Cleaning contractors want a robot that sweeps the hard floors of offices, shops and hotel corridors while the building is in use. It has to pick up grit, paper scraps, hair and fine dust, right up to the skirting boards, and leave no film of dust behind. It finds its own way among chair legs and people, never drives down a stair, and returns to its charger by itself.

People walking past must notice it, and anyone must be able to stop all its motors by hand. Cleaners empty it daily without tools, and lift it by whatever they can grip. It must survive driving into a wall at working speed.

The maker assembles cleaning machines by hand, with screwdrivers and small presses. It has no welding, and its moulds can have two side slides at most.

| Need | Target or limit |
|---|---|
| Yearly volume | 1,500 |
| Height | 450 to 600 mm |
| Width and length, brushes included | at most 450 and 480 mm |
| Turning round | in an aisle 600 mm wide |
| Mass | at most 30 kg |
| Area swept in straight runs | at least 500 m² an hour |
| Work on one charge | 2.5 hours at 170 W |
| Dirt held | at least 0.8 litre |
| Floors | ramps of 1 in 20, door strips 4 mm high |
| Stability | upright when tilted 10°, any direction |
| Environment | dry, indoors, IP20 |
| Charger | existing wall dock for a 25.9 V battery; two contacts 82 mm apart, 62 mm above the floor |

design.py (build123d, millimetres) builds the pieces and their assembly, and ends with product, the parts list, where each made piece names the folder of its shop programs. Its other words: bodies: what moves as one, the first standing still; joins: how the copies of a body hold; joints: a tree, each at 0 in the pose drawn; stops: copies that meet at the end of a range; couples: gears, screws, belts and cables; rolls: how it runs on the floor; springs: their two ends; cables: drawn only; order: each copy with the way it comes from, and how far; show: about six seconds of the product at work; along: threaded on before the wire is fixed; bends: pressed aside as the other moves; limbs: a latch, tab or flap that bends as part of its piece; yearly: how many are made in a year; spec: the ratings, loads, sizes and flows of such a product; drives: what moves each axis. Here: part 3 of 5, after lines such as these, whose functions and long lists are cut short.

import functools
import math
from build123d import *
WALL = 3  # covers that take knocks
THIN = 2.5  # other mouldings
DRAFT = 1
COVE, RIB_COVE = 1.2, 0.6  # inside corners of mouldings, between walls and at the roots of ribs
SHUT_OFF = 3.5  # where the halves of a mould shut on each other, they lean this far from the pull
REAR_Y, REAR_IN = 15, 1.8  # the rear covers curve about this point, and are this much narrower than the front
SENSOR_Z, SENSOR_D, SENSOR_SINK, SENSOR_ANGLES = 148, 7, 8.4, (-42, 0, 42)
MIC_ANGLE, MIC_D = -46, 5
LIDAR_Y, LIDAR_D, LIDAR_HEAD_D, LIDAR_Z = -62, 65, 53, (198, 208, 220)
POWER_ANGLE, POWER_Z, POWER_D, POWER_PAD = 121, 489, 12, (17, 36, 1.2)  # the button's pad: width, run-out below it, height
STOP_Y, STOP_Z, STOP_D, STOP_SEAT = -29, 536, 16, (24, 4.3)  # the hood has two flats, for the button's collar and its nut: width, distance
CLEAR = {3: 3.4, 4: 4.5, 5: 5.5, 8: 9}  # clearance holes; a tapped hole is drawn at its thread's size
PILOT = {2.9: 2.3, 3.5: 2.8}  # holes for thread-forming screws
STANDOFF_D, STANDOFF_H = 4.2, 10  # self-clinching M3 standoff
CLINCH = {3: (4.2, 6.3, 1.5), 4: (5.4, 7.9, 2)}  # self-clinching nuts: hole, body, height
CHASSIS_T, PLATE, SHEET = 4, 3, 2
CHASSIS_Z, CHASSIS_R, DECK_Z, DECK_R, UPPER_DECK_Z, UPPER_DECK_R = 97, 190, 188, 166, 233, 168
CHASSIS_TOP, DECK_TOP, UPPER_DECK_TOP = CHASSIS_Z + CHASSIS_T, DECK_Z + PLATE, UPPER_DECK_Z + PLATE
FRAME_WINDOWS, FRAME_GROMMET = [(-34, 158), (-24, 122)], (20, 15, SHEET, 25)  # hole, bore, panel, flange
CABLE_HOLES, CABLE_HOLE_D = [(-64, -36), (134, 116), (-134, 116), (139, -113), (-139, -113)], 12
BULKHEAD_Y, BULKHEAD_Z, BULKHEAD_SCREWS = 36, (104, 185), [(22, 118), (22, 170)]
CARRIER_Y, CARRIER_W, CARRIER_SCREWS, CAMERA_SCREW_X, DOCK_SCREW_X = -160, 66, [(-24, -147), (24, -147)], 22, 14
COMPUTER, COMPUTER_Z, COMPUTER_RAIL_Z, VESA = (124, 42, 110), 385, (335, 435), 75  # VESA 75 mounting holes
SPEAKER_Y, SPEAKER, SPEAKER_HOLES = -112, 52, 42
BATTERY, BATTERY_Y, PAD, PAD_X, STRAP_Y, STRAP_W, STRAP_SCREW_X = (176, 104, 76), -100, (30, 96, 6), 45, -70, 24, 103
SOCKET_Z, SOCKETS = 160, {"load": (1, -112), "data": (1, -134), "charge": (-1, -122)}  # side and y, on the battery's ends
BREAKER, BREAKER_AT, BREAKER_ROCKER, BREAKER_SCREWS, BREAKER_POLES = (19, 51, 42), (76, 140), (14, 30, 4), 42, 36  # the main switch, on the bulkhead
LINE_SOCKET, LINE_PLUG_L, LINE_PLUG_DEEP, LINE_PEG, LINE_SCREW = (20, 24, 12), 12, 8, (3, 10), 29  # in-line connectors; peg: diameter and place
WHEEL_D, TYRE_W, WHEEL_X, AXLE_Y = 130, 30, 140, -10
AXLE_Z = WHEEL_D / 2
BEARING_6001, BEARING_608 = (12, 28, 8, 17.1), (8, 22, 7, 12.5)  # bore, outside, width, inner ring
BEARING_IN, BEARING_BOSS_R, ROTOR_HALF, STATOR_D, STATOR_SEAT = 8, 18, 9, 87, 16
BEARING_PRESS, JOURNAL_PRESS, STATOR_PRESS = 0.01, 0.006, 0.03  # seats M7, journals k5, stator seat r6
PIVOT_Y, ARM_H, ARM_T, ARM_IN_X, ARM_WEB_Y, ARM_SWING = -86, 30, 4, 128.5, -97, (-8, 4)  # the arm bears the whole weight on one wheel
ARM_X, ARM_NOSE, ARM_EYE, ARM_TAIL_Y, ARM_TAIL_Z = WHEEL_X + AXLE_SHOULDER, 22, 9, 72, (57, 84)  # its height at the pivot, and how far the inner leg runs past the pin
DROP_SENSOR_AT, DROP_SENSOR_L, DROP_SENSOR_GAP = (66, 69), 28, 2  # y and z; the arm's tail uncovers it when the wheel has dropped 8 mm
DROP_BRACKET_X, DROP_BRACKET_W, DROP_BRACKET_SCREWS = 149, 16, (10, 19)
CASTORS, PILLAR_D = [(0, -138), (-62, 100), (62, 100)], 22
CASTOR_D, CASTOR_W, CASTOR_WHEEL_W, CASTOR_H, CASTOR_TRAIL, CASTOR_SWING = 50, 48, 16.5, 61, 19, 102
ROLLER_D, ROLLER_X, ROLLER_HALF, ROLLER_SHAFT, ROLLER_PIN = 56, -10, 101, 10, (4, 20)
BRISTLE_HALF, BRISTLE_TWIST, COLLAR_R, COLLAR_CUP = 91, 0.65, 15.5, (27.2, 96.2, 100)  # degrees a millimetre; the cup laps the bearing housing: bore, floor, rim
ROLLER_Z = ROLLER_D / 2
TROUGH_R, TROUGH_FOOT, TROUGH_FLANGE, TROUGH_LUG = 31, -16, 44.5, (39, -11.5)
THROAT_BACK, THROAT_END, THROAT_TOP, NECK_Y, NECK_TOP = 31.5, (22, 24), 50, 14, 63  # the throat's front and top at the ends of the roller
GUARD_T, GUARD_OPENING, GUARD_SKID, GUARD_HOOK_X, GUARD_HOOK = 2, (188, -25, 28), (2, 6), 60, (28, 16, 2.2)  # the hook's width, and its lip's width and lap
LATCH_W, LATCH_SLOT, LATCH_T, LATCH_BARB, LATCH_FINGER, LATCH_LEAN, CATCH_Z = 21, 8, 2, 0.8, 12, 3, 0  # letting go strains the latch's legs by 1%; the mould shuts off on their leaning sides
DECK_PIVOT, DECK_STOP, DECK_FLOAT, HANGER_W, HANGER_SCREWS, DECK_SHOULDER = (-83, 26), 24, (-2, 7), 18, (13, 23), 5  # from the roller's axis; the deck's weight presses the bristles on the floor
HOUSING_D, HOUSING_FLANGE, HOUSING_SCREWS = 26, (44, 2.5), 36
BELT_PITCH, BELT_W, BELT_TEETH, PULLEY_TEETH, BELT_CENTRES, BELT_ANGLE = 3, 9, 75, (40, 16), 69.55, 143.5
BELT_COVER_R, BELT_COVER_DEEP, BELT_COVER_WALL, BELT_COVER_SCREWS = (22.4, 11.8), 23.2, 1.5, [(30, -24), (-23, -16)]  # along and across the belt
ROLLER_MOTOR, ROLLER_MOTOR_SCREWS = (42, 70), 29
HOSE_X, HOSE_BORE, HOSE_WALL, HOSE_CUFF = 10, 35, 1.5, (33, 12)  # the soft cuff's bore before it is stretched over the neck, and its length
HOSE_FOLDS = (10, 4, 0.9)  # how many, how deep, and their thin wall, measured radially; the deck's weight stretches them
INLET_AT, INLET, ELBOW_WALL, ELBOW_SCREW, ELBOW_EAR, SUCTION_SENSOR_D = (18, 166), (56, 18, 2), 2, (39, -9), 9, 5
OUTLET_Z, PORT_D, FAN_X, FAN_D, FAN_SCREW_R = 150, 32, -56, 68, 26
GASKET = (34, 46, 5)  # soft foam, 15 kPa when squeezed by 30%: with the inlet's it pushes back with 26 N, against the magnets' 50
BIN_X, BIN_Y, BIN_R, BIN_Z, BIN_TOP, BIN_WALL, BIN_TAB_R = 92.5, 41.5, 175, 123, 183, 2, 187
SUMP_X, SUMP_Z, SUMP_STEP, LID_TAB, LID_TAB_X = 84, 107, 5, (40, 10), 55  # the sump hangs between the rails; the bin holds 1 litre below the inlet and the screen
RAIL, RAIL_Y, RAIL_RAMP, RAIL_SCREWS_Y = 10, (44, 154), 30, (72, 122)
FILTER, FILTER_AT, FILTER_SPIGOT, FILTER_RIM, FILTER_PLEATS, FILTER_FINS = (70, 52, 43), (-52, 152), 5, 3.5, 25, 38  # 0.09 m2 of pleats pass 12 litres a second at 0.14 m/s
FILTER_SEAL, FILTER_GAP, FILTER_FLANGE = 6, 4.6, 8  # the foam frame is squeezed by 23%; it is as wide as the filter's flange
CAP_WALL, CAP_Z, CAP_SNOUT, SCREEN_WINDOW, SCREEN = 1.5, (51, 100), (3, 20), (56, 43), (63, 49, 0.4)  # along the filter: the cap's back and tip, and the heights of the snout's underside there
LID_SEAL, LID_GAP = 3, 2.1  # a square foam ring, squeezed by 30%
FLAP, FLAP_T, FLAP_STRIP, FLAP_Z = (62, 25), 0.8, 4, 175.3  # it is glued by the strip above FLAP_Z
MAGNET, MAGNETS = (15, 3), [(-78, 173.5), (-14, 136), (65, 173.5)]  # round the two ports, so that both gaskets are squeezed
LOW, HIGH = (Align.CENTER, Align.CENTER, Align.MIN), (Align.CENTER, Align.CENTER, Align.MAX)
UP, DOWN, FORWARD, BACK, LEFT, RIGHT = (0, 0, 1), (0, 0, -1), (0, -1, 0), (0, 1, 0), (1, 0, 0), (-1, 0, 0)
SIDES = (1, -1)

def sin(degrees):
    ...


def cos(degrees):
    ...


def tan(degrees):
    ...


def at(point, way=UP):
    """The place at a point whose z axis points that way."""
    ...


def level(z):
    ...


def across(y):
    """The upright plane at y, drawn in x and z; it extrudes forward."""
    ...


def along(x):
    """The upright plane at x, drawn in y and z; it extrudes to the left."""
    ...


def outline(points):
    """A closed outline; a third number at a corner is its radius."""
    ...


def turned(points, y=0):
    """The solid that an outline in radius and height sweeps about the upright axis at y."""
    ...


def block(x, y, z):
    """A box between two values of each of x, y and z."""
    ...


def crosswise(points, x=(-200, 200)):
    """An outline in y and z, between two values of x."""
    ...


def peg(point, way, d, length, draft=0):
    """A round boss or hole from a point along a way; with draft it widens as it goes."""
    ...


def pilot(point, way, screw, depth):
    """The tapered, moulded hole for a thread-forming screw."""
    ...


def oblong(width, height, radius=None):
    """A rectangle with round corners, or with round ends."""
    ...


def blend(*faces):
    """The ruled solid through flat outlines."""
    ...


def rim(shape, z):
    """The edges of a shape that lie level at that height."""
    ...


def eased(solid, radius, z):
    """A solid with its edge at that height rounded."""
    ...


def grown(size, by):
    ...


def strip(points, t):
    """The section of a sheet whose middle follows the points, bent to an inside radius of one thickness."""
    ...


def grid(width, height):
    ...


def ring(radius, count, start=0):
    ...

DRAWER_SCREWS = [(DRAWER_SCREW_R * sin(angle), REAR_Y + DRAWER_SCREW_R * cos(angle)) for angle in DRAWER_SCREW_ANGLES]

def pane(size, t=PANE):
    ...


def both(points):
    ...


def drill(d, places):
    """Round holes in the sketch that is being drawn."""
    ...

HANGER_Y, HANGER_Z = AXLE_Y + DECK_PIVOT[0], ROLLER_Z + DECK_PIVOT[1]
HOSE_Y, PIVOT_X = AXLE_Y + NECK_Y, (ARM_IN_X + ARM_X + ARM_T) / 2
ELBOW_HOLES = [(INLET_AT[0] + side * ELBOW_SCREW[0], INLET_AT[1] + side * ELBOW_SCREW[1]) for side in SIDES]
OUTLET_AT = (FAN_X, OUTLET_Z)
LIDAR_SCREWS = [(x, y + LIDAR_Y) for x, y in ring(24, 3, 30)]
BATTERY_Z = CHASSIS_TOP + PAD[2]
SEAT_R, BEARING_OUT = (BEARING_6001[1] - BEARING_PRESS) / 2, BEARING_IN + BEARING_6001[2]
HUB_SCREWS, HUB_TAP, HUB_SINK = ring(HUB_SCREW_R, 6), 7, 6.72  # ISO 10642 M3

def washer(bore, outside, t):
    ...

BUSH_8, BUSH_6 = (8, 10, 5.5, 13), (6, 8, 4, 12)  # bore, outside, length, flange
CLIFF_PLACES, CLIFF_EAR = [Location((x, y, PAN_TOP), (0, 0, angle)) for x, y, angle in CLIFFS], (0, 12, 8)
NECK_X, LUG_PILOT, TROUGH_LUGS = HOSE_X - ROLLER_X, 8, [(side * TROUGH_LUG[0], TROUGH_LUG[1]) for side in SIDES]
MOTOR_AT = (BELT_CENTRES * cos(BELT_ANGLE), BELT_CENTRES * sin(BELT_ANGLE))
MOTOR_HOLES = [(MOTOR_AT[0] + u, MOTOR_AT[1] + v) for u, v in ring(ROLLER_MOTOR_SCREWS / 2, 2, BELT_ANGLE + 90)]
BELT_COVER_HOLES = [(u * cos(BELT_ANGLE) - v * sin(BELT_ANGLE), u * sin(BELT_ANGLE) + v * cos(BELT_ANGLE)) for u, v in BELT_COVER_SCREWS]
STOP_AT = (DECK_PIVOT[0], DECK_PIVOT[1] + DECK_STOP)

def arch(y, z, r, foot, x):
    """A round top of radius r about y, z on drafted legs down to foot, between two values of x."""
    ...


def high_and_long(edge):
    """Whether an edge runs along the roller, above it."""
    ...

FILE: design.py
def throat_room(out):
    """The way up behind the roller, as wide as the roller, and gathered to the neck; that much round it."""
    end, neck, top = ROLLER_HALF + 1, HOSE_BORE / 2 - 1.5 + out, THROAT_TOP + out
    def plan(z):
        lean = z * tan(DRAFT)
        front, wing, back = NECK_Y - neck + (z - THROAT_TOP) * tan(DRAFT), THROAT_END[0] - out + lean, THROAT_BACK + out - lean
        return level(z) * outline([(-end, back), (-end, wing), (NECK_X - neck, front), (NECK_X + neck, front), (end, wing), (end, back)])
    roof = outline([(-end, TROUGH_FOOT - 1), (end, TROUGH_FOOT - 1), (end, THROAT_END[1] + out), (NECK_X + neck, top), (NECK_X - neck, top), (-end, THROAT_END[1] + out)])
    room = (blend(plan(TROUGH_FOOT - 1), plan(top + 1)) & Solid.extrude(across(50) * roof, (0, -100, 0))).solid()
    return room.fillet(COVE + out, room.edges().filter_by(high_and_long))


def trough_room(out):
    neck = peg((NECK_X, NECK_Y, NECK_TOP + 1), DOWN, HOSE_BORE - 4.5 + 2 * out, NECK_TOP + 2 - THROAT_TOP, DRAFT / 2)
    return arch(0, 0, TROUGH_R + out, TROUGH_FOOT - 1, (-ROLLER_HALF - 1, ROLLER_HALF + 1)) + throat_room(out) + neck


LATCH_X, FLANGE_TOP, GUARD_Z = -ROLLER_X, TROUGH_FOOT + THIN, TROUGH_FOOT - GUARD_T


def tapered(x, width, z, lean=DRAFT):
    """The room about x that is so wide at the lower of two heights, and narrows upward by the draft."""
    half = [(width / 2, z[0]), (width / 2 - (z[1] - z[0]) * tan(lean), z[1])]
    return Solid.extrude(across(100) * outline([(x + side * u, v) for side in SIDES for u, v in half[::side]]), (0, -200, 0))


def make_roller_housing():
    ends, lean = (-ROLLER_HALF, ROLLER_HALF), (CATCH_Z - FLANGE_TOP) * tan(DRAFT / 2)
    catch = [(TROUGH_FLANGE - THIN, FLANGE_TOP), (TROUGH_FLANGE, FLANGE_TOP), (TROUGH_FLANGE - lean, CATCH_Z), (TROUGH_FLANGE - THIN + lean, CATCH_Z)]
    with BuildPart() as housing:
        add(arch(0, 0, TROUGH_R + THIN, TROUGH_FOOT, ends))
        add(throat_room(THIN) & block(ends, (-50, 50), (TROUGH_FOOT, NECK_TOP)))
        fillet(housing.edges(Select.NEW).filter_by(high_and_long), COVE)
        add(peg((NECK_X, NECK_Y, NECK_TOP), DOWN, HOSE_BORE - 0.4, NECK_TOP - THROAT_TOP + 1, DRAFT / 2))
        fillet(housing.edges(Select.NEW), COVE)
        add(block(ends, (-TROUGH_FLANGE, TROUGH_FLANGE), (TROUGH_FOOT, FLANGE_TOP)))
        fillet(rim(housing, FLANGE_TOP).filter_by(Axis.X).sort_by(Axis.Y)[1:-1], COVE)
        add(crosswise(catch) & tapered(LATCH_X, LATCH_W - 4, (FLANGE_TOP, CATCH_Z)))
        fillet(rim(housing, FLANGE_TOP).sort_by_distance((LATCH_X, TROUGH_FLANGE - THIN, FLANGE_TOP))[0], COVE)
        for side in SIDES:
            for y, z in TROUGH_LUGS:
                add(arch(y, z, 3.2, TROUGH_FOOT + 1, (side * ROLLER_HALF, side * (ROLLER_HALF - 10))))
                add(pilot((side * ROLLER_HALF, y, z), (-side, 0, 0), 2.9, LUG_PILOT), mode=Mode.SUBTRACT)
        add(trough_room(0), mode=Mode.SUBTRACT)
    return housing.part


GUARD_FRONT, GUARD_SWING = -TROUGH_FLANGE - 3, 14
HOOK_ROOT, HOOK_Z, HOOK_TIP = -TROUGH_FLANGE - 0.2, FLANGE_TOP + 0.2, GUARD_HOOK[2] - TROUGH_FLANGE
LATCH_Y, BARB_Z = TROUGH_FLANGE + 0.2, CATCH_Z + 0.2
LATCH_TOP, LATCH_BACK = BARB_Z + 4, LATCH_Y + 2 * LATCH_T + LATCH_FINGER
LATCH_ROOM = [(LATCH_Y + LATCH_T, GUARD_Z), (LATCH_Y + LATCH_T + 0.3, LATCH_TOP - LATCH_T), (LATCH_BACK - LATCH_T - 0.2, LATCH_TOP - LATCH_T), (LATCH_BACK - LATCH_T, CATCH_Z - 8)]


def guard_windows():
    """Where the mould reaches through the guard, to form the hooks' lips and the latch's barb from below."""
    under_lip = [(GUARD_FRONT - 1.5, GUARD_Z), (HOOK_TIP + 0.4, GUARD_Z), (HOOK_TIP, HOOK_Z + GUARD_HOOK[2] * tan(GUARD_SWING)), (-TROUGH_FLANGE, HOOK_Z), (GUARD_FRONT - 1, HOOK_Z)]
    under_barb = [(TROUGH_FLANGE - 3, GUARD_Z), (LATCH_Y + 2 * LATCH_T, GUARD_Z), (LATCH_Y + 2 * LATCH_T, BARB_Z), (TROUGH_FLANGE - 2, BARB_Z)]
    return [*(crosswise(under_lip) & tapered(side * GUARD_HOOK_X, GUARD_HOOK[1] + 1.5, (GUARD_Z, 0), SHUT_OFF) for side in SIDES), crosswise(under_barb) & tapered(LATCH_X, LATCH_SLOT + 2.5, (GUARD_Z, BARB_Z), LATCH_LEAN)]


def make_roller_guard():
    """Its hooks go over the housing's front flange, and it swings up until its latch clicks; a finger in the latch's loop frees it. Its skids close both ends."""
    half, (wide, front, back), (skid_t, skid_h) = ROLLER_HALF - 0.5, GUARD_OPENING, GUARD_SKID
    top, slant, barb = HOOK_Z + GUARD_T, (HOOK_Z + GUARD_T - TROUGH_FOOT) * tan(GUARD_SWING), TROUGH_FLANGE - 0.1 - LATCH_BARB
    hook = [(GUARD_FRONT, TROUGH_FOOT), (HOOK_ROOT, TROUGH_FOOT), (HOOK_ROOT - slant, top), (GUARD_FRONT + 0.1, top)]
    lip = [(GUARD_FRONT + 0.1, top), (GUARD_FRONT + 0.1, HOOK_Z - 0.5), (HOOK_TIP, HOOK_Z - 0.5), (HOOK_TIP, top)]
    latch = [(LATCH_Y, GUARD_Z), *LATCH_ROOM, (LATCH_BACK, CATCH_Z - 8), (LATCH_BACK - 0.2, LATCH_TOP, 2), (LATCH_Y + 0.3, LATCH_TOP)]
    skid = [(side * y, z) for side in SIDES for y, z in ((TROUGH_FLANGE, GUARD_Z), (TROUGH_FLANGE - skid_h / tan(30), GUARD_Z - skid_h))[::side]]
    with BuildPart() as guard:
        with BuildSketch(level(GUARD_Z)):
            add(outline([(x, y, 3) for x, y in ((-half, GUARD_FRONT), (half, GUARD_FRONT), (half, LATCH_Y + LATCH_T), (-half, LATCH_Y + LATCH_T))]))
            with Locations((0, (front + back) / 2)):
                RectangleRounded(wide, back - front, 3, mode=Mode.SUBTRACT)
        extrude(amount=GUARD_T)
        for side in SIDES:
            add(crosswise(hook) & tapered(side * GUARD_HOOK_X, GUARD_HOOK[0], (TROUGH_FOOT, top)))
            add(crosswise(lip, (side * GUARD_HOOK_X - GUARD_HOOK[1] / 2, side * GUARD_HOOK_X + GUARD_HOOK[1] / 2)))
            rib = (level(z) * Pos(side * (half - skid_t / 2 - 0.5), 0) * oblong(t, 4 * TROUGH_FLANGE) for z, t in ((GUARD_Z, skid_t), (GUARD_Z - skid_h, skid_t - 0.2)))
            add(crosswise(skid) & blend(*rib))
        add(crosswise(latch) & tapered(LATCH_X, LATCH_W, (GUARD_Z, LATCH_TOP), LATCH_LEAN))
        add(crosswise([(barb, BARB_Z), (LATCH_Y + 1, BARB_Z), (LATCH_Y + 1, LATCH_TOP), (LATCH_Y + 0.3, LATCH_TOP), (barb, BARB_Z + 0.8)], (LATCH_X - LATCH_SLOT / 2, LATCH_X + LATCH_SLOT / 2)))
        add(guard_windows(), mode=Mode.SUBTRACT)
    return guard.part


# From the guard's underside: the lip is the ramp up which the bristles sweep; the flap trails 2 mm over the floor, so that the air comes in at 14 m/s, and gives way to litter.
LIP_SECTION, LIP_HALF = [(38, 0), (28, 0), (13, -9.5), (15.8, -9.5), (28.5, -1.5), (38, -1.5)], ROLLER_HALF - 3.5
FLAP_SECTION = [(-41, 0), (-41, -1.5), (-32.5, -1.5), (-26, -8), (-24.5, -8), (-32, 0)]


def make_floor_lip():
    with BuildPart() as lip:
        extrude(along(0) * outline(LIP_SECTION), amount=LIP_HALF, both=True)
    return lip.part


def make_front_flap():
    with BuildPart() as flap:
        extrude(along(0) * outline(FLAP_SECTION), amount=LIP_HALF, both=True)
    return flap.part


def deck_plate(driven):
    front, low = DECK_PIVOT[0] - 9, TROUGH_LUG[1] - 6.5
    with BuildPart(mode=Mode.PRIVATE) as plate:
        with BuildSketch():
            add(outline([(45, low, 5), (45, 0, 5), (33, 36, 10), (MOTOR_AT[0] + 14, MOTOR_AT[1] + 21, 12), (front, MOTOR_AT[1] + 21, 8), (front, DECK_PIVOT[1] - 9, 6), (-45, 12, 8), (-45, low, 5)]))
            Circle(HOUSING_FLANGE[0] / 2)
            drill(HOUSING_D + 0.2, [(0, 0)])
            drill(3, ring(HOUSING_SCREWS / 2, 2))
            drill(CLEAR[3], TROUGH_LUGS)
            drill(5, [DECK_PIVOT, STOP_AT])
            if driven:
                drill(3, BELT_COVER_HOLES)
                with Locations([MOTOR_AT]):  # slots, to tighten the belt
                    SlotOverall(17, 14, rotation=BELT_ANGLE, mode=Mode.SUBTRACT)
                with Locations(MOTOR_HOLES):
                    SlotOverall(CLEAR[4] + 3, CLEAR[4], rotation=BELT_ANGLE, mode=Mode.SUBTRACT)
        extrude(amount=PLATE)
    return plate.part


def make_drive_plate():
    return deck_plate(True)


def make_idle_plate():
    return deck_plate(False)


def make_deck_hanger():
    """Its origin lies on the deck's pivot; on both sides its foot points to the left."""
    top, (down, up) = CHASSIS_Z - HANGER_Z, [DECK_STOP * sin(angle) for angle in DECK_FLOAT]
    with BuildPart() as hanger:
        extrude(across(0) * strip([(PLATE / 2, 0), (PLATE / 2, top - PLATE / 2), (HANGER_SCREWS[1] + 6, top - PLATE / 2)], PLATE), amount=HANGER_W / 2, both=True)
        add(peg((0, 0, 0), LEFT, HANGER_W, PLATE))
        add(peg((0, 0, 0), LEFT, BUSH_6[1], PLATE), mode=Mode.SUBTRACT)
        add(peg((0, -(up + down) / 2, DECK_STOP), LEFT, BUSH_6[0] + up - down, PLATE), mode=Mode.SUBTRACT)
        for out in HANGER_SCREWS:
            add(peg((out, 0, top), DOWN, CLEAR[4], PLATE), mode=Mode.SUBTRACT)
    return hanger.part


HOUSING_SKIN = [(HOUSING_D / 2 - 0.5, -BEARING_608[2]), (HOUSING_D / 2, 0.5 - BEARING_608[2]), (HOUSING_D / 2, 0), (HOUSING_FLANGE[0] / 2, 0), (HOUSING_FLANGE[0] / 2, HOUSING_FLANGE[1])]
HOUSING_SEAT = [(BEARING_608[1] / 2 + 0.4, -BEARING_608[2]), ((BEARING_608[1] - BEARING_PRESS) / 2, 0.4 - BEARING_608[2]), ((BEARING_608[1] - BEARING_PRESS) / 2, 0), (9, 0), (9, HOUSING_FLANGE[1])]


def make_bearing_housing():
    with BuildPart() as housing:
        add(turned(HOUSING_SKIN + HOUSING_SEAT[::-1]))
        with Locations(ring(HOUSING_SCREWS / 2, 2)):
            Cylinder(CLEAR[3] / 2, HOUSING_FLANGE[1], align=LOW, mode=Mode.SUBTRACT)
    return housing.part


JOURNAL_R, SHAFT_HALF, PULLEY_Z = (BEARING_608[0] + JOURNAL_PRESS) / 2, ROLLER_HALF + PLATE - BEARING_608[2] - 0.4, ROLLER_HALF + PLATE + 3
SHAFT_ENDS = (-ROLLER_HALF - PLATE, PULLEY_Z + 19)
SHAFT_SKIN = [
    (JOURNAL_R - 0.5, SHAFT_ENDS[0]), (JOURNAL_R, SHAFT_ENDS[0] + 0.5), (JOURNAL_R, -SHAFT_HALF), (ROLLER_SHAFT / 2, -SHAFT_HALF), (ROLLER_SHAFT / 2, SHAFT_HALF),
    (JOURNAL_R, SHAFT_HALF), (JOURNAL_R, ROLLER_HALF + PLATE), (JOURNAL_R - 0.02, ROLLER_HALF + PLATE + 1), (JOURNAL_R - 0.02, SHAFT_ENDS[1] - 0.5), (JOURNAL_R - 0.5, SHAFT_ENDS[1]),
]
SHAFT_FLAT = (BEARING_608[0] / 2 - 0.5, (PULLEY_Z - 1, PULLEY_Z + 9))  # distance from the axis, from and to
ROLLER_PINS_Z = (-BRISTLE_HALF / 2, BRISTLE_HALF / 2)


def make_roller_shaft():
    with BuildPart() as shaft:
        add(turned([(0, SHAFT_ENDS[0]), *SHAFT_SKIN, (0, SHAFT_ENDS[1])]))
        add(block((SHAFT_FLAT[0], 10), (-10, 10), SHAFT_FLAT[1]), mode=Mode.SUBTRACT)
        for z in ROLLER_PINS_Z:
            add(peg((ROLLER_SHAFT, 0, z), RIGHT, ROLLER_PIN[0], 2 * ROLLER_SHAFT), mode=Mode.SUBTRACT)
    return shaft.part


BRUSH_HOOK = [(1, 11), (-6.5, 11), (-6.5, 10.4), (-7, 10.4), (-8.5, 11.2), (-8.5, 12.2), (1, 12.2)]
BRUSH_CATCH = [(0, -10.9), (6.45, -10.9), (6.45, -10.3), (8.8, -10.3), (8.8, -16), (0, -16)]


def make_roller_brush():
    """One of two half shells, which hook together over the shaft's cross pins. Their rows of bristles form a V that carries the dirt to the neck; their collars keep hair from the bearings. With the guard off they are changed by hand."""
    half, (cup_d, cup_floor, cup_rim) = BRISTLE_HALF, COLLAR_CUP
    with BuildSketch(mode=Mode.PRIVATE) as section:
        Circle(13)
        with PolarLocations(ROLLER_D / 2 - 9, 6):
            Rectangle(20, 4)
        Circle(ROLLER_D / 2, mode=Mode.INTERSECT)
    with BuildPart() as brush:
        for run in (side * half - NECK_X for side in SIDES):
            add(Solid.extrude_linear_with_rotation(level(NECK_X) * section.face(), (0, 0, NECK_X), (0, 0, run), BRISTLE_TWIST * run))
        add(peg((0, 0, -half - 1), UP, 28, 2 * half + 2))
        for side in SIDES:
            add(peg((0, 0, side * half), (0, 0, side), 2 * COLLAR_R, cup_rim - half))
            add(peg((0, 0, side * cup_floor), (0, 0, side), cup_d, 10), mode=Mode.SUBTRACT)
        add([peg((0, 0, -120), UP, ROLLER_SHAFT, 240), block((-ROLLER_D, 0.2), (-ROLLER_D, ROLLER_D), (-120, 120))], mode=Mode.SUBTRACT)
        for side in SIDES:
            middle = level(side * (half + cup_floor) / 2)
            extrude(middle * outline(BRUSH_HOOK), amount=1.9, both=True)
            extrude(middle * outline(BRUSH_CATCH), amount=2.1, both=True, mode=Mode.SUBTRACT)
        for z in ROLLER_PINS_Z:
            add(peg((0, 0, z), LEFT, ROLLER_PIN[0] + 0.1, ROLLER_PIN[1] / 2 + 0.5), mode=Mode.SUBTRACT)
    return brush.part


def make_roller_motor():
    """Its front face lies on z = 0, its shaft points up."""
    r, length = ROLLER_MOTOR[0] / 2, ROLLER_MOTOR[1]
    with BuildPart() as motor:
        add(turned([(2.55, 2.5), (6.8, 2.5), (6.8, 0), (r, 0, 1), (r, 4 - length, 2), (7, 4 - length), (7, -length), (0, -length), (0, -20), (2.55, -20)]))
        with Locations(ring(ROLLER_MOTOR_SCREWS / 2, 2, 90)):
            Hole(2, 6)
        with Locations([(0, side * 14, 4 - length) for side in SIDES]):
            Box(4, 0.6, 7, align=HIGH)
    return motor.part


def make_motor_shaft():
    with BuildPart() as shaft:
        add(peg((0, 0, -19.9), UP, 5, 44))
    return shaft.part


PULLEY_FACE, PULLEY_RIM, PULLEY_HUB, BELT_LAND = 10.3, 1.2, 6.5, 0.38
PULLEY_R = [teeth * BELT_PITCH / (2 * math.pi) for teeth in PULLEY_TEETH]
BELT_SLANT = math.asin((PULLEY_R[0] - PULLEY_R[1]) / BELT_CENTRES)
BELT_RUN = BELT_CENTRES * math.cos(BELT_SLANT)


def pulley(teeth, bore, hub, flange, screw, phase):
    """An HTD 3M pulley; its hub's end lies on z = 0, and its set screw points along x."""
    r = teeth * BELT_PITCH / (2 * math.pi) - BELT_LAND
    with BuildPart(mode=Mode.PRIVATE) as part:
        with BuildSketch(level(PULLEY_HUB + PULLEY_RIM)):
            Circle(r)
            with PolarLocations(r, teeth, phase):
                SlotOverall(2.6, 2, mode=Mode.SUBTRACT)
        extrude(amount=PULLEY_FACE)
        Cylinder(hub / 2, PULLEY_HUB, align=LOW)
        with Locations((0, 0, PULLEY_HUB), (0, 0, PULLEY_HUB + PULLEY_RIM + PULLEY_FACE)):
            Cylinder(flange / 2, PULLEY_RIM, align=LOW)
        add([peg((0, 0, 0), UP, bore, 30), peg((0, 0, PULLEY_HUB / 2), LEFT, screw, hub)], mode=Mode.SUBTRACT)
    return part.part


def make_roller_pulley():
    return pulley(PULLEY_TEETH[0], BEARING_608[0], 28, 42, 4, 90 + math.degrees(BELT_PITCH / 2 / PULLEY_R[0] - BELT_SLANT))


def make_motor_pulley():
    return pulley(PULLEY_TEETH[1], 5, 12, 18, 3, 90 - math.degrees(BELT_SLANT + (BELT_PITCH / 2 - BELT_RUN) / PULLEY_R[1]))


def on_belt(s, out):
    """The point that lies s along the belt from the top of the large pulley, and that far outside its pitch line."""
    (big, small), a = PULLEY_R, BELT_SLANT
    wrap = small * (math.pi - 2 * a)
    if s < BELT_RUN:
        return (big + out) * math.sin(a) + s * math.cos(a), (big + out) * math.cos(a) - s * math.sin(a)
    if s < BELT_RUN + wrap:
        t = math.pi / 2 - a - (s - BELT_RUN) / small
        return BELT_CENTRES + (small + out) * math.cos(t), (small + out) * math.sin(t)
    s -= BELT_RUN + wrap
    if s < BELT_RUN:
        return BELT_CENTRES + (small + out) * math.sin(a) - s * math.cos(a), -(small + out) * math.cos(a) - s * math.sin(a)
    t = a - math.pi / 2 - (s - BELT_RUN) / big
    return (big + out) * math.cos(t), (big + out) * math.sin(t)


def make_roller_belt():
    tooth, back = [(-1.05, 0), (-0.8, 0.6), (-0.35, 1.15), (0.35, 1.15), (0.8, 0.6), (1.05, 0)], 0.8
    inside = [on_belt((k + 0.5) * BELT_PITCH + u, -BELT_LAND - deep) for k in range(BELT_TEETH) for u, deep in tooth]
    (x0, y0), (x1, y1) = on_belt(0, back), on_belt(BELT_RUN, back)
    with BuildPart() as belt:
        with BuildSketch():
            with BuildLine():
                Line((x0, y0), (x1, y1))
                ThreePointArc((x1, y1), (BELT_CENTRES + PULLEY_R[1] + back, 0), (x1, -y1))
                Line((x1, -y1), (x0, -y0))
                ThreePointArc((x0, -y0), (-PULLEY_R[0] - back, 0), (x0, y0))
            make_face()
            add(outline(inside), mode=Mode.SUBTRACT)
        extrude(amount=BELT_W / 2, both=True)
    return belt.part


def belt_plan(z, out):
    """The room round both pulleys at a height over the drive plate, and that much more."""
    big, small = (r + out - z * tan(DRAFT / 2) for r in BELT_COVER_R)
    slant = math.degrees(math.asin((big - small) / BELT_CENTRES))
    (x0, y0), (x1, y1) = (big * sin(slant), big * cos(slant)), (BELT_CENTRES + small * sin(slant), small * cos(slant))
    runs = [Edge.make_line((x0, y0), (x1, y1)), Edge.make_three_point_arc((x1, y1), (BELT_CENTRES + small, 0), (x1, -y1)), Edge.make_line((x1, -y1), (x0, -y0)), Edge.make_three_point_arc((x0, -y0), (-big, 0), (x0, y0))]
    return level(z) * Face(Wire(runs))


def belt_room(out):
    room = blend(belt_plan(0, out), belt_plan(BELT_COVER_DEEP + out, out))
    return room.fillet(0.5 + out, room.faces().sort_by(Axis.Z)[-1].edges())


def motor_screw_room():
    """Where the heads of the motor's screws slide in their slots."""
    return [Solid.extrude(Pos(BELT_CENTRES, side * ROLLER_MOTOR_SCREWS / 2) * oblong(11.2, 8.2), (0, 0, 2.6)) for side in SIDES]


def make_belt_cover():
    """Its rim lies on z = 0, with x along the belt."""
    with BuildPart() as cover:
        add(belt_room(BELT_COVER_WALL))
        for u, v in BELT_COVER_SCREWS:
            toward = Vector(max(u, 0), 0) - Vector(u, v)
            with BuildSketch():
                SlotCenterPoint(Vector(u, v) + toward / 4, (u, v), 8)
                drill(CLEAR[3], [(u, v)])
            extrude(amount=THIN)
        add([belt_room(0), *motor_screw_room()], mode=Mode.SUBTRACT)
    return cover.part


# ---- Air path and bin

HOSE_FOOT, HOSE_TOP, ELBOW_FACE = ROLLER_Z + NECK_TOP - 9, INLET_AT[1] - INLET[1] / 2 - ELBOW_WALL - 1, BULKHEAD_Y - THIN
SUCTION_SENSOR_PLACE = Pos(HOSE_X, HOSE_Y + 12, INLET_AT[1] + INLET[1] / 2 + ELBOW_WALL)


def make_suction_hose():
    """It stands on z = 0; its folds take up the deck's float."""
    r, length, (bore, cuff), (folds, deep, wall) = HOSE_BORE / 2, HOSE_TOP - HOSE_FOOT, HOSE_CUFF, HOSE_FOLDS
    inside = [(r + deep * (k % 2), cuff + (length - 2 * cuff) * k / (2 * folds)) for k in range(2 * folds + 1)]
    outside = [(r + HOSE_WALL, cuff), *((u + wall, z) for u, z in inside[1:-1]), (r + HOSE_WALL, length - cuff)]
    with BuildPart() as hose:
        add(turned([(bore / 2, 0), (bore / 2, cuff - 3), *inside, (r, length), (r + HOSE_WALL, length), *outside[::-1], (r + HOSE_WALL, 0)]))
    return hose.part


def elbow_room(out):
    """The way from the hose to the bin's inlet, and that much round it."""
    x, z, (wide, high, corner) = *INLET_AT, INLET
    rows = [(BULKHEAD_Y, wide, high), (HOSE_Y - 4, 42, high - 1), (HOSE_Y - HOSE_BORE / 2 - out, 38, high / 2)]  # y, width, height; its right wall and its floor only lean by the draft
    lean = lambda y: (BULKHEAD_Y - y) * tan(0.6 * DRAFT)
    room = blend(*(across(y) * Pos(x - wide / 2 + lean(y) + w / 2, z - high / 2 + lean(y) + h / 2) * oblong(*grown((w, h, corner), out)) for y, w, h in rows))
    return room.fillet(ELBOW_WALL / 2 + out, room.faces().sort_by(Axis.Y)[0].edges())


def elbow_bore():
    return peg((HOSE_X, HOSE_Y, INLET_AT[1] - INLET[1] / 2 + 1), DOWN, HOSE_BORE - 4.5, HOSE_CUFF[1] + 5, DRAFT / 2)


def make_inlet_elbow(holes=True):
    with BuildPart() as elbow:
        with BuildSketch(across(BULKHEAD_Y)):
            with Locations(INLET_AT):
                RectangleRounded(*grown(INLET, ELBOW_WALL + 3))
            SlotCenterPoint(INLET_AT, ELBOW_HOLES[0], ELBOW_EAR)
            drill(CLEAR[3], ELBOW_HOLES)
        extrude(amount=THIN)
        add(elbow_room(ELBOW_WALL))
        fillet(elbow.faces().filter_by(Plane.XZ).sort_by(Axis.Y)[1].inner_wires().sort_by(SortBy.LENGTH)[-1].edges(), ELBOW_WALL / 2)
        add(peg((HOSE_X, HOSE_Y, HOSE_TOP - HOSE_CUFF[1]), UP, HOSE_BORE - 0.3, HOSE_CUFF[1] + 2.5, DRAFT / 2))
        fillet(elbow.edges(Select.NEW).filter_by_position(Axis.Z, HOSE_TOP, INLET_AT[1]), ELBOW_WALL / 2)
        add([elbow_room(0), elbow_bore()], mode=Mode.SUBTRACT)
        if holes:
            add(SUCTION_SENSOR_PLACE * peg((0, 0, 0), DOWN, SUCTION_SENSOR_D + 0.1, 2 * ELBOW_WALL), mode=Mode.SUBTRACT)
    return elbow.part


def make_suction_sensor():
    """Its case stands on z = 0, its port points down."""
    with BuildPart() as sensor:
        Box(10, 12, 6, align=LOW)
        Cylinder(SUCTION_SENSOR_D / 2, ELBOW_WALL + 0.5, align=HIGH)
    return sensor.part


FAN_MOUNT_T = 2


def make_fan_mount():
    with BuildPart() as mount:
        add(washer(PORT_D, FAN_D - 2, FAN_MOUNT_T))
        with Locations(ring(FAN_SCREW_R, 3, 90)):
            Hole(2, FAN_MOUNT_T * 2)
    return mount.part


def make_fan_housing():
    """Its inlet face lies on z = 0."""
    r = FAN_D / 2
    with BuildPart() as fan:
        add(turned([(PORT_D / 2, 0), (r, 0, 2), (r, 32, 3), (22, 32), (22, 62, 3), (0, 62), (0, 56), (2.55, 56), (2.55, 26), (r - 2, 26), (r - 2, 8), (PORT_D / 2, 8)]))
        with Locations((0, 0, 29)), PolarLocations(27.5, 10):
            Box(7, 11, 8, mode=Mode.SUBTRACT)
        for x, y in ring(FAN_SCREW_R, 3, 90):
            add(peg((x, y, 0), UP, 3, 6), mode=Mode.SUBTRACT)
    return fan.part


def make_fan_impeller():
    with BuildPart() as impeller:
        add(turned([(0, 14), (5, 16), (5, 22), (29, 22), (29, 24), (2.5, 24), (2.5, 55.9), (0, 55.9)]))
        with Locations((0, 0, 16)), PolarLocations(20, 9):
            Box(17, 1, 13, rotation=(0, 0, 40))
    return impeller.part


def make_port_gasket():
    return washer(*GASKET)


def frame(inside, wide, t):
    """A flat frame of that width round an opening."""
    with BuildPart(mode=Mode.PRIVATE) as part:
        with BuildSketch():
            RectangleRounded(*grown(inside, wide))
            RectangleRounded(*inside, mode=Mode.SUBTRACT)
        extrude(amount=t)
    return part.part


def make_inlet_gasket():
    return frame(grown(INLET, 1), (GASKET[1] - GASKET[0]) / 2, GASKET[2])


def bin_plan(z, inset, sump=False):
    """The outline of the bin or its sump at a height; the bin's front wall stands upright outside, and its back follows the drawer front."""
    lean, half, step = (BIN_TOP - z) * tan(DRAFT), *((SUMP_X, SUMP_STEP) if sump else (BIN_X, 0))
    with BuildSketch(mode=Mode.PRIVATE) as plan:
        with Locations((0, REAR_Y)):
            Circle(BIN_R - step - inset - lean)
        with Locations((0, BIN_Y + step + inset + (lean * 0.6 if inset or sump else 0))):
            Rectangle(2 * (half - inset - lean), 2 * BIN_R, align=(Align.CENTER, Align.MIN), mode=Mode.INTERSECT)
        fillet(plan.vertices().group_by(Axis.Y)[-1], 20 - inset)
        fillet(plan.vertices().group_by(Axis.Y)[0], max(4.5 - inset, 0.8))
    return level(z) * plan.face()


def bin_body(inset):
    """The bin as a solid, that far inside its skin."""
    floor, shoulder, round_ = SUMP_Z + inset, BIN_Z + inset, 1.5 * BIN_WALL - inset
    tub = eased(blend(bin_plan(shoulder, inset), bin_plan(BIN_TOP + bool(inset), inset)), round_, shoulder)
    body = (tub + eased(blend(bin_plan(floor, inset, True), bin_plan(shoulder, inset, True)), round_, floor)).solid()
    return body.fillet(BIN_WALL / 2 + inset, Wire.combine(rim(body, shoulder)).sort_by(SortBy.LENGTH)[0].edges())


FILTER_Y, CRADLE_Z = BIN_Y + BIN_WALL + FILTER_GAP, FILTER_AT[1] - FILTER[1] / 2
FILTER_INSIDE, FILTER_MOUTH = ((*grown(FILTER[:2], -wide), 1) for wide in (FILTER_RIM, FILTER_FLANGE))


def bin_rib(x, *rows):
    """An upright rib through rows of height, front and back; it thins toward the top."""
    def plan(z, front, back):
        half = 0.55 + (BIN_TOP - 4 - z) * tan(DRAFT / 2)
        return level(z) * outline([(x - half, front), (x + half, front), (x + half, back), (x - half, back)])
    return blend(*(plan(*row) for row in rows))


def make_bin():
    floor, (back, tip), far, within = SUMP_Z + 1, (FILTER_Y + z for z in CAP_Z), REAR_Y + BIN_R, bin_body(BIN_WALL / 2)
    fins = [FILTER_AT[0] + side * FILTER_FINS / 2 for side in SIDES]
    guide = lambda z, gap, t: level(z) * Pos(FILTER_AT[0] - FILTER[0] / 2 - gap - 3, FILTER_Y + 10) * Face.make_rect(6, t)
    ribs = [
        *(bin_rib(x, (floor, BIN_Y + 1, back + 20), (CRADLE_Z, BIN_Y + 1, back + 14)) for x in fins),  # cradles under the filter
        bin_rib(FILTER_AT[0], (floor, tip - 0.5, far), (BIN_TOP - 8, tip + 0.1, far), (BIN_TOP - 4, tip + 2, far)),  # presses on the tip of its cap
        bin_rib(FILTER_AT[0] + FILTER[0] / 2 + 1.4, (floor, BIN_Y + 1, FILTER_Y + 14), (FILTER_AT[1], BIN_Y + 1, FILTER_Y + 10)),  # guides on both sides of it
        blend(guide(BIN_Z + 1, 0.3, 1.6), guide(FILTER_AT[1], 0.8, 1.1)),
    ]
    with BuildPart() as tub:
        add(bin_body(0))
        add(peg((0, REAR_Y, BIN_TOP), DOWN, 2 * BIN_TAB_R, THIN) & block((6 - BIN_X, BIN_X - 6), (BIN_R - 20, 250), (0, 250)))
        fillet(rim(tub, BIN_TOP - THIN).sort_by_distance((0, REAR_Y + BIN_R, BIN_TOP))[0], COVE)
        add(bin_body(BIN_WALL), mode=Mode.SUBTRACT)
        for rib in ribs:
            add(rib & within)
            fillet(tub.edges(Select.NEW), RIB_COVE)
        for x in fins:  # they press on the back of the filter's cap
            add(bin_rib(x, (CRADLE_Z, back, back + 14), (FILTER_AT[1] - 8, back + 0.2, back + 8), (FILTER_AT[1], back + 3, back + 5)))
        with BuildSketch(across(BIN_Y)):
            with Locations(OUTLET_AT):
                Circle(PORT_D / 2)
            with Locations(INLET_AT):
                RectangleRounded(*INLET)
        extrude(amount=-4, mode=Mode.SUBTRACT)
        for x, z in MAGNETS:
            add(peg((x, BIN_Y, z), FORWARD, MAGNET[0] + 3, MAGNET[1]))
            add(peg((x, BULKHEAD_Y + SHEET, z), BACK, MAGNET[0] + 0.1, MAGNET[1]), mode=Mode.SUBTRACT)
        for x, y in DRAWER_SCREWS:
            add(peg((x, y, BIN_TOP), DOWN, CLEAR[4], THIN), mode=Mode.SUBTRACT)
    return tub.part


def make_bin_lid():
    with BuildPart() as lid:
        extrude(bin_plan(BIN_TOP, 0), amount=BIN_WALL, dir=UP)
        extrude(level(BIN_TOP) * Pos(LID_TAB_X, BIN_Y) * oblong(LID_TAB[0], 2 * LID_TAB[1], 5), amount=BIN_WALL, dir=UP)  # a thumb lifts it here
        skirt = lambda inset, step: blend(bin_plan(BIN_TOP, inset), bin_plan(BIN_TOP - 3.5, inset + step))
        add(skirt(BIN_WALL + LID_GAP, 0.06) - skirt(BIN_WALL + LID_GAP + 1.4, -0.1))
        rib = lambda z, t: level(z) * Pos(FILTER_AT[0], FILTER_Y + FILTER[2] / 2) * oblong(t, FILTER[2] + t - 1.3)  # keeps the filter in its cradles
        add(blend(rib(BIN_TOP, 1.3), rib(CRADLE_Z + FILTER[1] + 0.4, 1.1)))
    return lid.part


def make_lid_seal():
    with BuildPart() as seal:
        ring_ = bin_plan(BIN_TOP, BIN_WALL + LID_GAP - LID_SEAL) - bin_plan(BIN_TOP, BIN_WALL + LID_GAP)
        extrude(Pos(0, 0, -BIN_TOP) * ring_, amount=LID_SEAL, dir=UP)
    return seal.part


def make_filter_seal():
    return frame(FILTER_MOUTH, FILTER_FLANGE, FILTER_SEAL)


def make_inlet_flap():
    """The air lifts it; with the fan off it falls shut, and keeps the dirt in the bin. Its origin is on the line where it bends."""
    with BuildPart() as flap:
        with BuildSketch(), Locations((0, FLAP_STRIP - FLAP[1] / 2)):
            RectangleRounded(*FLAP, 3)
        extrude(amount=FLAP_T)
    return flap.part


def make_filter():
    """A pleated panel in a frame; its clean face lies on z = 0, and its other end is a spigot for the cap."""
    (wide, high, _), long = FILTER_INSIDE, FILTER[2]
    def folds(z):
        return [(wide * (k / (2 * FILTER_PLEATS) - 0.5) * 1.02, z + (long - 10) * (k % 2)) for k in range(2 * FILTER_PLEATS + 1)]
    with BuildPart() as panel:
        add([frame(FILTER_MOUTH, FILTER_FLANGE, 1.5), frame(FILTER_INSIDE, FILTER_RIM, long - FILTER_SPIGOT), frame(FILTER_INSIDE, FILTER_RIM - CAP_WALL - 0.2, long)])
        extrude(across(0) * outline(folds(3) + folds(9)[::-1]), amount=high / 2 + 0.5, both=True)
    return panel.part


CAP_MOUTH = FILTER[2] - FILTER_SPIGOT
SCREEN_SLOPE = math.degrees(math.atan((CAP_SNOUT[1] - CAP_SNOUT[0]) / (CAP_Z[1] - CAP_Z[0])))
SCREEN_PLANE = Plane((0, sum(CAP_SNOUT) / 2, sum(CAP_Z) / 2), x_dir=LEFT, z_dir=(0, -cos(SCREEN_SLOPE), sin(SCREEN_SLOPE)))

def cap_body(inset):
    """The filter's cap as a solid, that far inside its skin."""
    def plan(z):
        return level(z) * oblong(*grown((*FILTER[:2], FILTER_INSIDE[2] + FILTER_RIM), -inset - (z - CAP_MOUTH) * tan(DRAFT)))
    back, tip, rise = CAP_Z[0] - inset, CAP_Z[1] - inset, inset / cos(SCREEN_SLOPE) - inset * tan(SCREEN_SLOPE)
    side = [(-50, CAP_MOUTH), (-50, back), (CAP_SNOUT[0] + rise, back, CAP_WALL / 2 + inset), (CAP_SNOUT[1] + rise, tip, 2 * CAP_WALL - inset), (50, tip), (50, CAP_MOUTH)]
    body = (blend(plan(CAP_MOUTH), plan(CAP_Z[1] + 1)) & crosswise(side)).solid()
    return body.fillet(1.5 * CAP_WALL - inset, rim(body, tip).sort_by(Axis.Y)[-1:])


def make_filter_cap():
    """It shuts the pleats off from the dirt. The air comes in through the screen under its snout, which lies over the dirt and faces down, so that lint falls off."""
    with BuildPart() as cap:
        add(cap_body(0))
        add(cap_body(CAP_WALL), mode=Mode.SUBTRACT)
        with BuildSketch(SCREEN_PLANE):
            Rectangle(*SCREEN_WINDOW)
        extrude(amount=-CAP_WALL, mode=Mode.SUBTRACT)
    return cap.part


def make_screen_mesh():
    """Polyester mesh with 0.5 mm openings, drawn as a sheet"""
    return pane((*SCREEN[:2], 2), SCREEN[2])


def make_bin_rail():
    """Its origin is its middle; its rear end is a ramp that lifts the bin on to it."""
    end, half, run = RAIL_L / 2, RAIL / 2, RAIL / 2 / tan(RAIL_RAMP)
    with BuildPart() as rail:
        extrude(along(0) * outline([(-end, -half), (end + run, -half), (end - run, half), (-end, half)]), amount=half, both=True)
        for y in RAIL_HOLES:
            add(peg((half, y, 0), RIGHT, PILOT[3.5], RAIL), mode=Mode.SUBTRACT)
    return rail.part


RAIL_L, RAIL_MID = RAIL_Y[1] - RAIL_Y[0], sum(RAIL_Y) / 2
RAIL_HOLES = [y - RAIL_MID for y in RAIL_SCREWS_Y]


# ---- Bought electrics


def boxed(size, radius, holes=(), d=3, deep=6):
    """A closed case that stands on z = 0, with tapped holes in that face."""
    with BuildPart(mode=Mode.PRIVATE) as case:
        extrude(oblong(*size[:2], radius), amount=size[2])
        for x, y in holes:
            add(peg((x, y, 0), UP, d, deep), mode=Mode.SUBTRACT)
    return case.part


def make_battery():
    with BuildPart() as pack:
        Box(*BATTERY, align=LOW)
        fillet(pack.edges(), 4)
        with Locations([(side * BATTERY[0] / 2, y - BATTERY_Y, SOCKET_Z - BATTERY_Z) for side, y in SOCKETS.values()]):
            Box(4, 18, 10)
    return pack.part


CAMERA_HOLES, DOCK_HOLES = both([(CAMERA_SCREW_X, 6)]), both([(DOCK_SCREW_X, 0)])


def make_depth_camera():
    with BuildPart() as camera:
        add(boxed((62, 24, 21), 6, CAMERA_HOLES))
        with Locations([(x, 0, 21) for x in (-18, 0, 18)]):
            Cylinder(5, 1.5, align=LOW)
    return camera.part


def make_dock_receiver():
    return boxed((38, 10, 27), 3, DOCK_HOLES)


def make_range_sensor():
    """Its snout ends just under z = 0, the skin of the shell. The rear dock receiver has the same case."""
    with BuildPart() as sensor:
        add(peg((0, 0, -0.8), DOWN, SENSOR_D, WALL))
        add(block((-6, 6), (-6, 6), (-WALL - 0.2, -WALL - 7)))
    return sensor.part


def make_microphone():
    with BuildPart() as capsule:
        add(peg((0, 0, -0.6), DOWN, MIC_D, 6))
    return capsule.part


def make_cliff_sensor():
    with BuildPart() as sensor:
        add([block((-8, 8), (-5, 6), (0, CLIFF_EAR[2] + 2)), block((-4, 4), (0, CLIFF_EAR[1] + 4), (CLIFF_EAR[2], CLIFF_EAR[2] + 2)), peg((0, 0, 0), DOWN, 8.4, 2)])
        add(peg(CLIFF_EAR, UP, CLEAR[3], 2), mode=Mode.SUBTRACT)
    return sensor.part


def make_drop_sensor():
    with BuildPart() as sensor:
        Cylinder(4, DROP_SENSOR_L, align=LOW)
        chamfer(sensor.edges().sort_by(Axis.Z)[0], 0.5)
    return sensor.part


def make_main_breaker():
    """Its mounting face lies on z = 0, with the flat rocker under it."""
    with BuildPart() as breaker:
        add(boxed(BREAKER, 1, [(0, side * BREAKER_SCREWS / 2) for side in SIDES]))
        Box(*BREAKER_ROCKER, align=HIGH)
        with Locations([(0, side * BREAKER_POLES / 2, BREAKER[2]) for side in SIDES]):
            Cylinder(3, 4, align=LOW)
    return breaker.part


def make_line_socket():
    """It stands on z = 0, on a peg and a screw; its mouth lies on y = 0."""
    wide, long, high = LINE_SOCKET
    with BuildPart() as body:
        add([block((-wide / 2, wide / 2), (0, long), (0, high)), block((-5, 5), (long, LINE_SCREW + 5), (0, 2)), peg((0, LINE_PEG[1], 0), DOWN, LINE_PEG[0], 2)])
        add(crosswise([(3, high), (6, high), (6, high + 0.7), (5, high + 0.7)], (-2, 2)))
        add([block((1 - wide / 2, wide / 2 - 1), (0, LINE_PLUG_DEEP), (1, high - 1)), peg((0, LINE_SCREW, 0), UP, CLEAR[3], 2)], mode=Mode.SUBTRACT)
    return body.part


def make_line_plug():
    """Drawn as it sits in its socket, with its latch over the socket's catch."""
    wide, _, high = LINE_SOCKET
    latch = [(-10, high - 2), (-8, high - 2), (-8, high + 0.9), (6.1, high + 0.9), (6.1, high + 0.1), (7, high + 0.1), (9, high + 1.2), (9, high + 2.1), (-14, high + 2.1), (-14, high + 0.9), (-10, high + 0.9)]
    with BuildPart() as plug:
        add([block((1.1 - wide / 2, wide / 2 - 1.1), (-LINE_PLUG_L, LINE_PLUG_DEEP), (1.1, high - 1.1)), crosswise(latch, (-3, 3))])
    return plug.part


def make_lidar_base():
    r, (waist, top, _) = LIDAR_D / 2, [z - DECK_TOP for z in LIDAR_Z]
    with BuildPart() as base:
        add(turned([(0, 0), (r - 2.5, 0), (r - 2.5, waist + 1), (r, waist + 3, 1), (r, top, 2), (6.1, top), (6.1, top - 8), (0, top - 8)]))
        for x, y in LIDAR_SCREWS:
            add(peg((x, y - LIDAR_Y, 0), UP, 3, 6), mode=Mode.SUBTRACT)
    return base.part


def make_lidar_head():
    r, (_, low, top) = LIDAR_HEAD_D / 2, [z - DECK_TOP for z in LIDAR_Z]
    with BuildPart() as head:
        add(turned([(0, low - 7.9), (6, low - 7.9), (6, low + 0.5), (r, low + 0.5), (r, top, 1.5), (0, top)]))
        for y in (-8, 8):
            add(peg((r - 5, y, (low + top) / 2), LEFT, 7, 6), mode=Mode.SUBTRACT)
    return head.part


def make_computer():
    w, deep, h = COMPUTER
    with BuildPart() as computer:
        add(boxed((w, h, deep - 12), 6, grid(VESA, VESA), 4, 7))
        with Locations((0, 0, deep - 12)), GridLocations(9, 0, 13, 1):
            Box(2, h - 10, 12, align=LOW)
        for x in (-48, 48):  # aerials
            add(peg((x, h / 2, 15), BACK, 9, 55))
    return computer.part


def make_speaker():
    with BuildPart() as speaker:
        extrude(oblong(SPEAKER, SPEAKER, 5), amount=2)
        add(turned([(0, 1), (24, 1), (24, 4), (16, 18), (20, 18), (20, 30), (0, 30)]))
        add(turned([(0, 0), (21, 0), (7, 10), (0, 8)]), mode=Mode.SUBTRACT)
        with Locations(grid(SPEAKER_HOLES, SPEAKER_HOLES)):
            Hole(CLEAR[3] / 2, 3)
    return speaker.part


STOP_TRAVEL = 4


def make_stop_body():
    """Its collar seats at z = 0; the four contact tabs lie behind the nut."""
    with BuildPart() as body:
        add(turned([(0, -28), (STOP_D / 2 - 0.5, -28), (STOP_D / 2 - 0.5, -10), (STOP_D / 2, -10), (STOP_D / 2, 0), (10, 0), (10, 5), (4.05, 5), (4.05, 0), (6, 0), (6, -2 - STOP_TRAVEL), (0, -2 - STOP_TRAVEL)]))
        with Locations([(x, y, -28) for x, y in grid(7, 8)]):
            Box(2.8, 0.5, 6, align=HIGH)
    return body.part


def make_stop_head():
    with BuildPart() as head:
        add(turned([(0, -2), (5.9, -2), (5.9, 0), (4, 0), (4, 13), (15, 13), (15, 27, 6), (0, 27)]))
    return head.part


def make_power_button():
    with BuildPart() as button:
        add(turned([(0, -20), (POWER_D / 2 - 1, -20), (POWER_D / 2 - 1, -11), (POWER_D / 2, -11), (POWER_D / 2, 0), (7, 0), (7, 1), (5.5, 1), (5.5, 2.8, 1.5), (0, 2.8)]))
    return button.part


# ---- Standard fasteners: a screw's origin is under its head, its shank points down; nuts stand on z = 0

BUTTON_HEADS = {3: (5.7, 1.65, 2), 4: (7.6, 2.2, 2.5), 5: (9.5, 2.75, 3), 8: (14, 4.4, 5)}  # across, high, key


def socket(key, top, deep):
    with BuildSketch(level(top), mode=Mode.PRIVATE) as hexagon:
        RegularPolygon(key / 2, 6, major_radius=False)
    return Solid.extrude(hexagon.sketch.face(), (0, 0, -deep))


def shank(d, length):
    return [(d / 2, 0), (d / 2, 0.12 * d - length), (0.38 * d, -length), (0, -length)]


@functools.cache
def button_screw(d, length):
    wide, high, key = BUTTON_HEADS[d]
    with BuildPart(mode=Mode.PRIVATE) as screw:
        add(turned([(0, high), (0.22 * wide, high), (0.4 * wide, 0.66 * high), (wide / 2, 0.15 * high), (wide / 2, 0), *shank(d, length)]))
        add(socket(key, high, 0.6 * high), mode=Mode.SUBTRACT)
    return screw.part


@functools.cache
def tapping_screw(d, length):
    r, high = 0.95 * d, 0.83 * d
    with BuildPart(mode=Mode.PRIVATE) as screw:
        add(turned([(0, high), (0.65 * r, high), (r, 0.58 * high), (r, 0), (d / 2, 0), (d / 2, 0.8 * d - length), (0.1 * d, -length), (0, -length)]))
        with Locations((0, 0, high)):
            for angle in (0, 90):
                Box(d, 0.2 * d, high, rotation=(0, 0, angle), mode=Mode.SUBTRACT)
    return screw.part


def make_hub_screw():
    with BuildPart() as screw:
        add(turned([(0, 0), (HUB_SINK / 2, 0), (1.5, 1.5 - HUB_SINK / 2), *shank(3, 8)[1:]]))
        add(socket(2, 0, 1.2), mode=Mode.SUBTRACT)
    return screw.part


def shoulder_screw(length):
    """Its 6 mm shoulder stands on z = 0; the M5 thread points down."""
    with BuildPart(mode=Mode.PRIVATE) as screw:
        add(turned([(0, length + 4.5), (5, length + 4.5), (5, length), (2.98, length), (2.98, 0), (1.9, 0), (1.9, -2.5), (2.5, -2.5), *shank(5, 9.5)[1:]]))
        add(socket(3, length + 4.5, 2.5), mode=Mode.SUBTRACT)
    return screw.part


def spring_pin(d, length):
    """ISO 8752; its origin is its middle."""
    with BuildPart(mode=Mode.PRIVATE) as pin:
        Cylinder(d / 2, length)
        chamfer(pin.edges().filter_by(GeomType.CIRCLE), 0.4)
        Cylinder(0.3 * d, length, mode=Mode.SUBTRACT)
        with Locations((d / 2, 0)):
            Box(d, 0.5, length, mode=Mode.SUBTRACT)
    return pin.part


def set_screw(d, length):
    with BuildPart(mode=Mode.PRIVATE) as screw:
        add(turned([(0, 0), *shank(d, length)]))
        add(socket(d / 2, 0, d / 2), mode=Mode.SUBTRACT)
    return screw.part


@functools.cache
def nut(d, key, high):
    with BuildPart(mode=Mode.PRIVATE) as part:
        add(socket(key, high, high))
        add(turned([(d / 2, 0), (key / 2, 0), (0.6 * key, 0.06 * key), (0.6 * key, high - 0.06 * key), (key / 2, high), (d / 2, high)]), mode=Mode.INTERSECT)
    return part.part


def make_deck_nut():
    """Nut with a nylon insert, ISO 7040 M5."""
    with BuildPart() as locknut:
        add(nut(5, 8, 4.7))
        add(turned([(2.5, 4.7), (3.75, 4.7), (3.75, 5.6), (3.2, 6.2), (2.5, 6.2)]))
    return locknut.part


def make_slot_nut():
    """Its face toward the slot's lips lies on z = 0."""
    with BuildPart() as slider:
        extrude(across(0) * outline([(-5, 0), (5, 0), (5, 1.4), (3, 3.4), (-3, 3.4), (-5, 1.4)]), amount=5, both=True)
        Hole(2, 4)
    return slider.part


@functools.cache
def clinch_nut(d):
    """Its body stands on z = 0; its shank is pressed into the sheet below."""
    hole, body, high = CLINCH[d]
    with BuildPart(mode=Mode.PRIVATE) as part:
        add(turned([(d / 2, -0.9), (hole / 2, -0.9), (hole / 2, 0), (body / 2, 0), (body / 2, high), (d / 2, high)]))
    return part.part


P_CLIP = (7, 1.2, 10, 11.5)  # bundle, band's thickness and width, from the bundle to the screw


def make_lead_clip():
    """Stands on z = 0, with its bundle along y and its legs toward +x."""
    d, t, wide, reach = P_CLIP
    with BuildPart() as clip:
        add([peg((0, -wide / 2, d / 2 + t), BACK, d + 2 * t, wide), block((0, reach + wide / 2), (-wide / 2, wide / 2), (0, 2 * t))])
        add([peg((0, -wide / 2, d / 2 + t), BACK, d, wide), peg((reach, 0, 0), UP, 4.4, 2 * t)], mode=Mode.SUBTRACT)
    return clip.part


TERMINAL_T, TERMINAL_BARREL = 0.8, (8.5, 10)  # from the stud, length


def make_ring_terminal():
    """Its ring lies on z = 0; its barrel is bent to lie beside the stud."""
    out, length = TERMINAL_BARREL
    with BuildPart() as terminal:
        add([washer(5.3, 10, TERMINAL_T), block((4, out), (-2, 2), (0, TERMINAL_T)), peg((out, 0, 0), UP, 4.6, length)])
        add(peg((out, 0, length), DOWN, 3.2, length - 3), mode=Mode.SUBTRACT)
    return terminal.part


def make_standoff():
    return washer(3, STANDOFF_D, STANDOFF_H)


def make_cable_bushing():
    """Its flange lies on z = 0; barbs catch under the plate."""
    r = CABLE_HOLE_D / 2 - 0.05
    with BuildPart() as bushing:
        add(turned([(r - 1.2, 1.5, 0.6), (r + 1.5, 1.5, 0.8), (r + 1.5, 0), (r, 0), (r, -CHASSIS_T), (r + 0.4, -CHASSIS_T), (r - 0.3, -CHASSIS_T - 2.5), (r - 1.2, -CHASSIS_T - 2.5)]))
        with Locations((0, 0, -1)):
            for angle in (0, 90):
                Box(2 * CABLE_HOLE_D, 1.5, 10, rotation=(0, 0, angle), align=HIGH, mode=Mode.SUBTRACT)
    return bushing.part


def make_frame_grommet():
    """The panel's face lies on z = 0."""
    hole, bore, panel, flange = FRAME_GROMMET
    with BuildPart() as grommet:
        add(turned([(bore / 2, 2, 0.4), (flange / 2, 2, 0.8), (flange / 2, 0), (hole / 2, 0), (hole / 2, -panel), (flange / 2, -panel), (flange / 2, -panel - 2, 0.8), (bore / 2, -panel - 2, 0.4)]))
    return grommet.part


def make_magnet():
    with BuildPart() as magnet:
        Cylinder(MAGNET[0] / 2, MAGNET[1], align=LOW)
        chamfer(magnet.edges().filter_by(GeomType.CIRCLE), 0.2)
    return magnet.part


# ---- Places


def spots(points, z, way=UP):
    return [at((x, y, z), way) for x, y in points]


def wall_spots(points, y, way):
    return [at((x, y, z), way) for x, z in points]


def outward(side, x, y, z):
    """The place on the left or right side whose z axis points out, and whose y axis points up."""
    return Location(Plane((side * x, y, z), x_dir=(0, side, 0), z_dir=(side, 0, 0)))


def flank_spots(points, x):
    return [outward(side, x, y, z) for side in SIDES for y, z in points]


def lifted(places, z, turn=0):
    return [place * Location((0, 0, z), (0, 0, turn)) for place in places]


def on_each(places, points, z):
    return [place * Pos(x, y, z) for place in places for x, y in points]


FLIP = Rot(0, 180, 0)
WHEELS = flank_spots([(AXLE_Y, AXLE_Z)], WHEEL_X)
WHEEL_BEARINGS = [wheel * Pos(0, 0, z) for wheel in WHEELS for z in (-BEARING_OUT, BEARING_IN)]
ARM_BUSHES = [place for side in SIDES for place in (outward(side, ARM_X, PIVOT_Y, AXLE_Z) * FLIP, outward(side, ARM_IN_X + ARM_T, PIVOT_Y, AXLE_Z))]
PIVOTS = spots(both([(PIVOT_X, PIVOT_Y)]), AXLE_Z)
DROP_SENSORS = [place * FLIP for place in flank_spots([DROP_SENSOR_AT], ARM_X - DROP_SENSOR_GAP)]
DROP_NUTS = [place for side in SIDES for place in (outward(side, DROP_BRACKET_X, *DROP_SENSOR_AT), outward(side, DROP_BRACKET_X - SHEET, *DROP_SENSOR_AT) * FLIP)]
CASTOR_PLACES = [Location((x, y, CASTOR_H), (0, 0, 90)) for x, y in CASTORS]
DECK = Pos(ROLLER_X, AXLE_Y, ROLLER_Z)
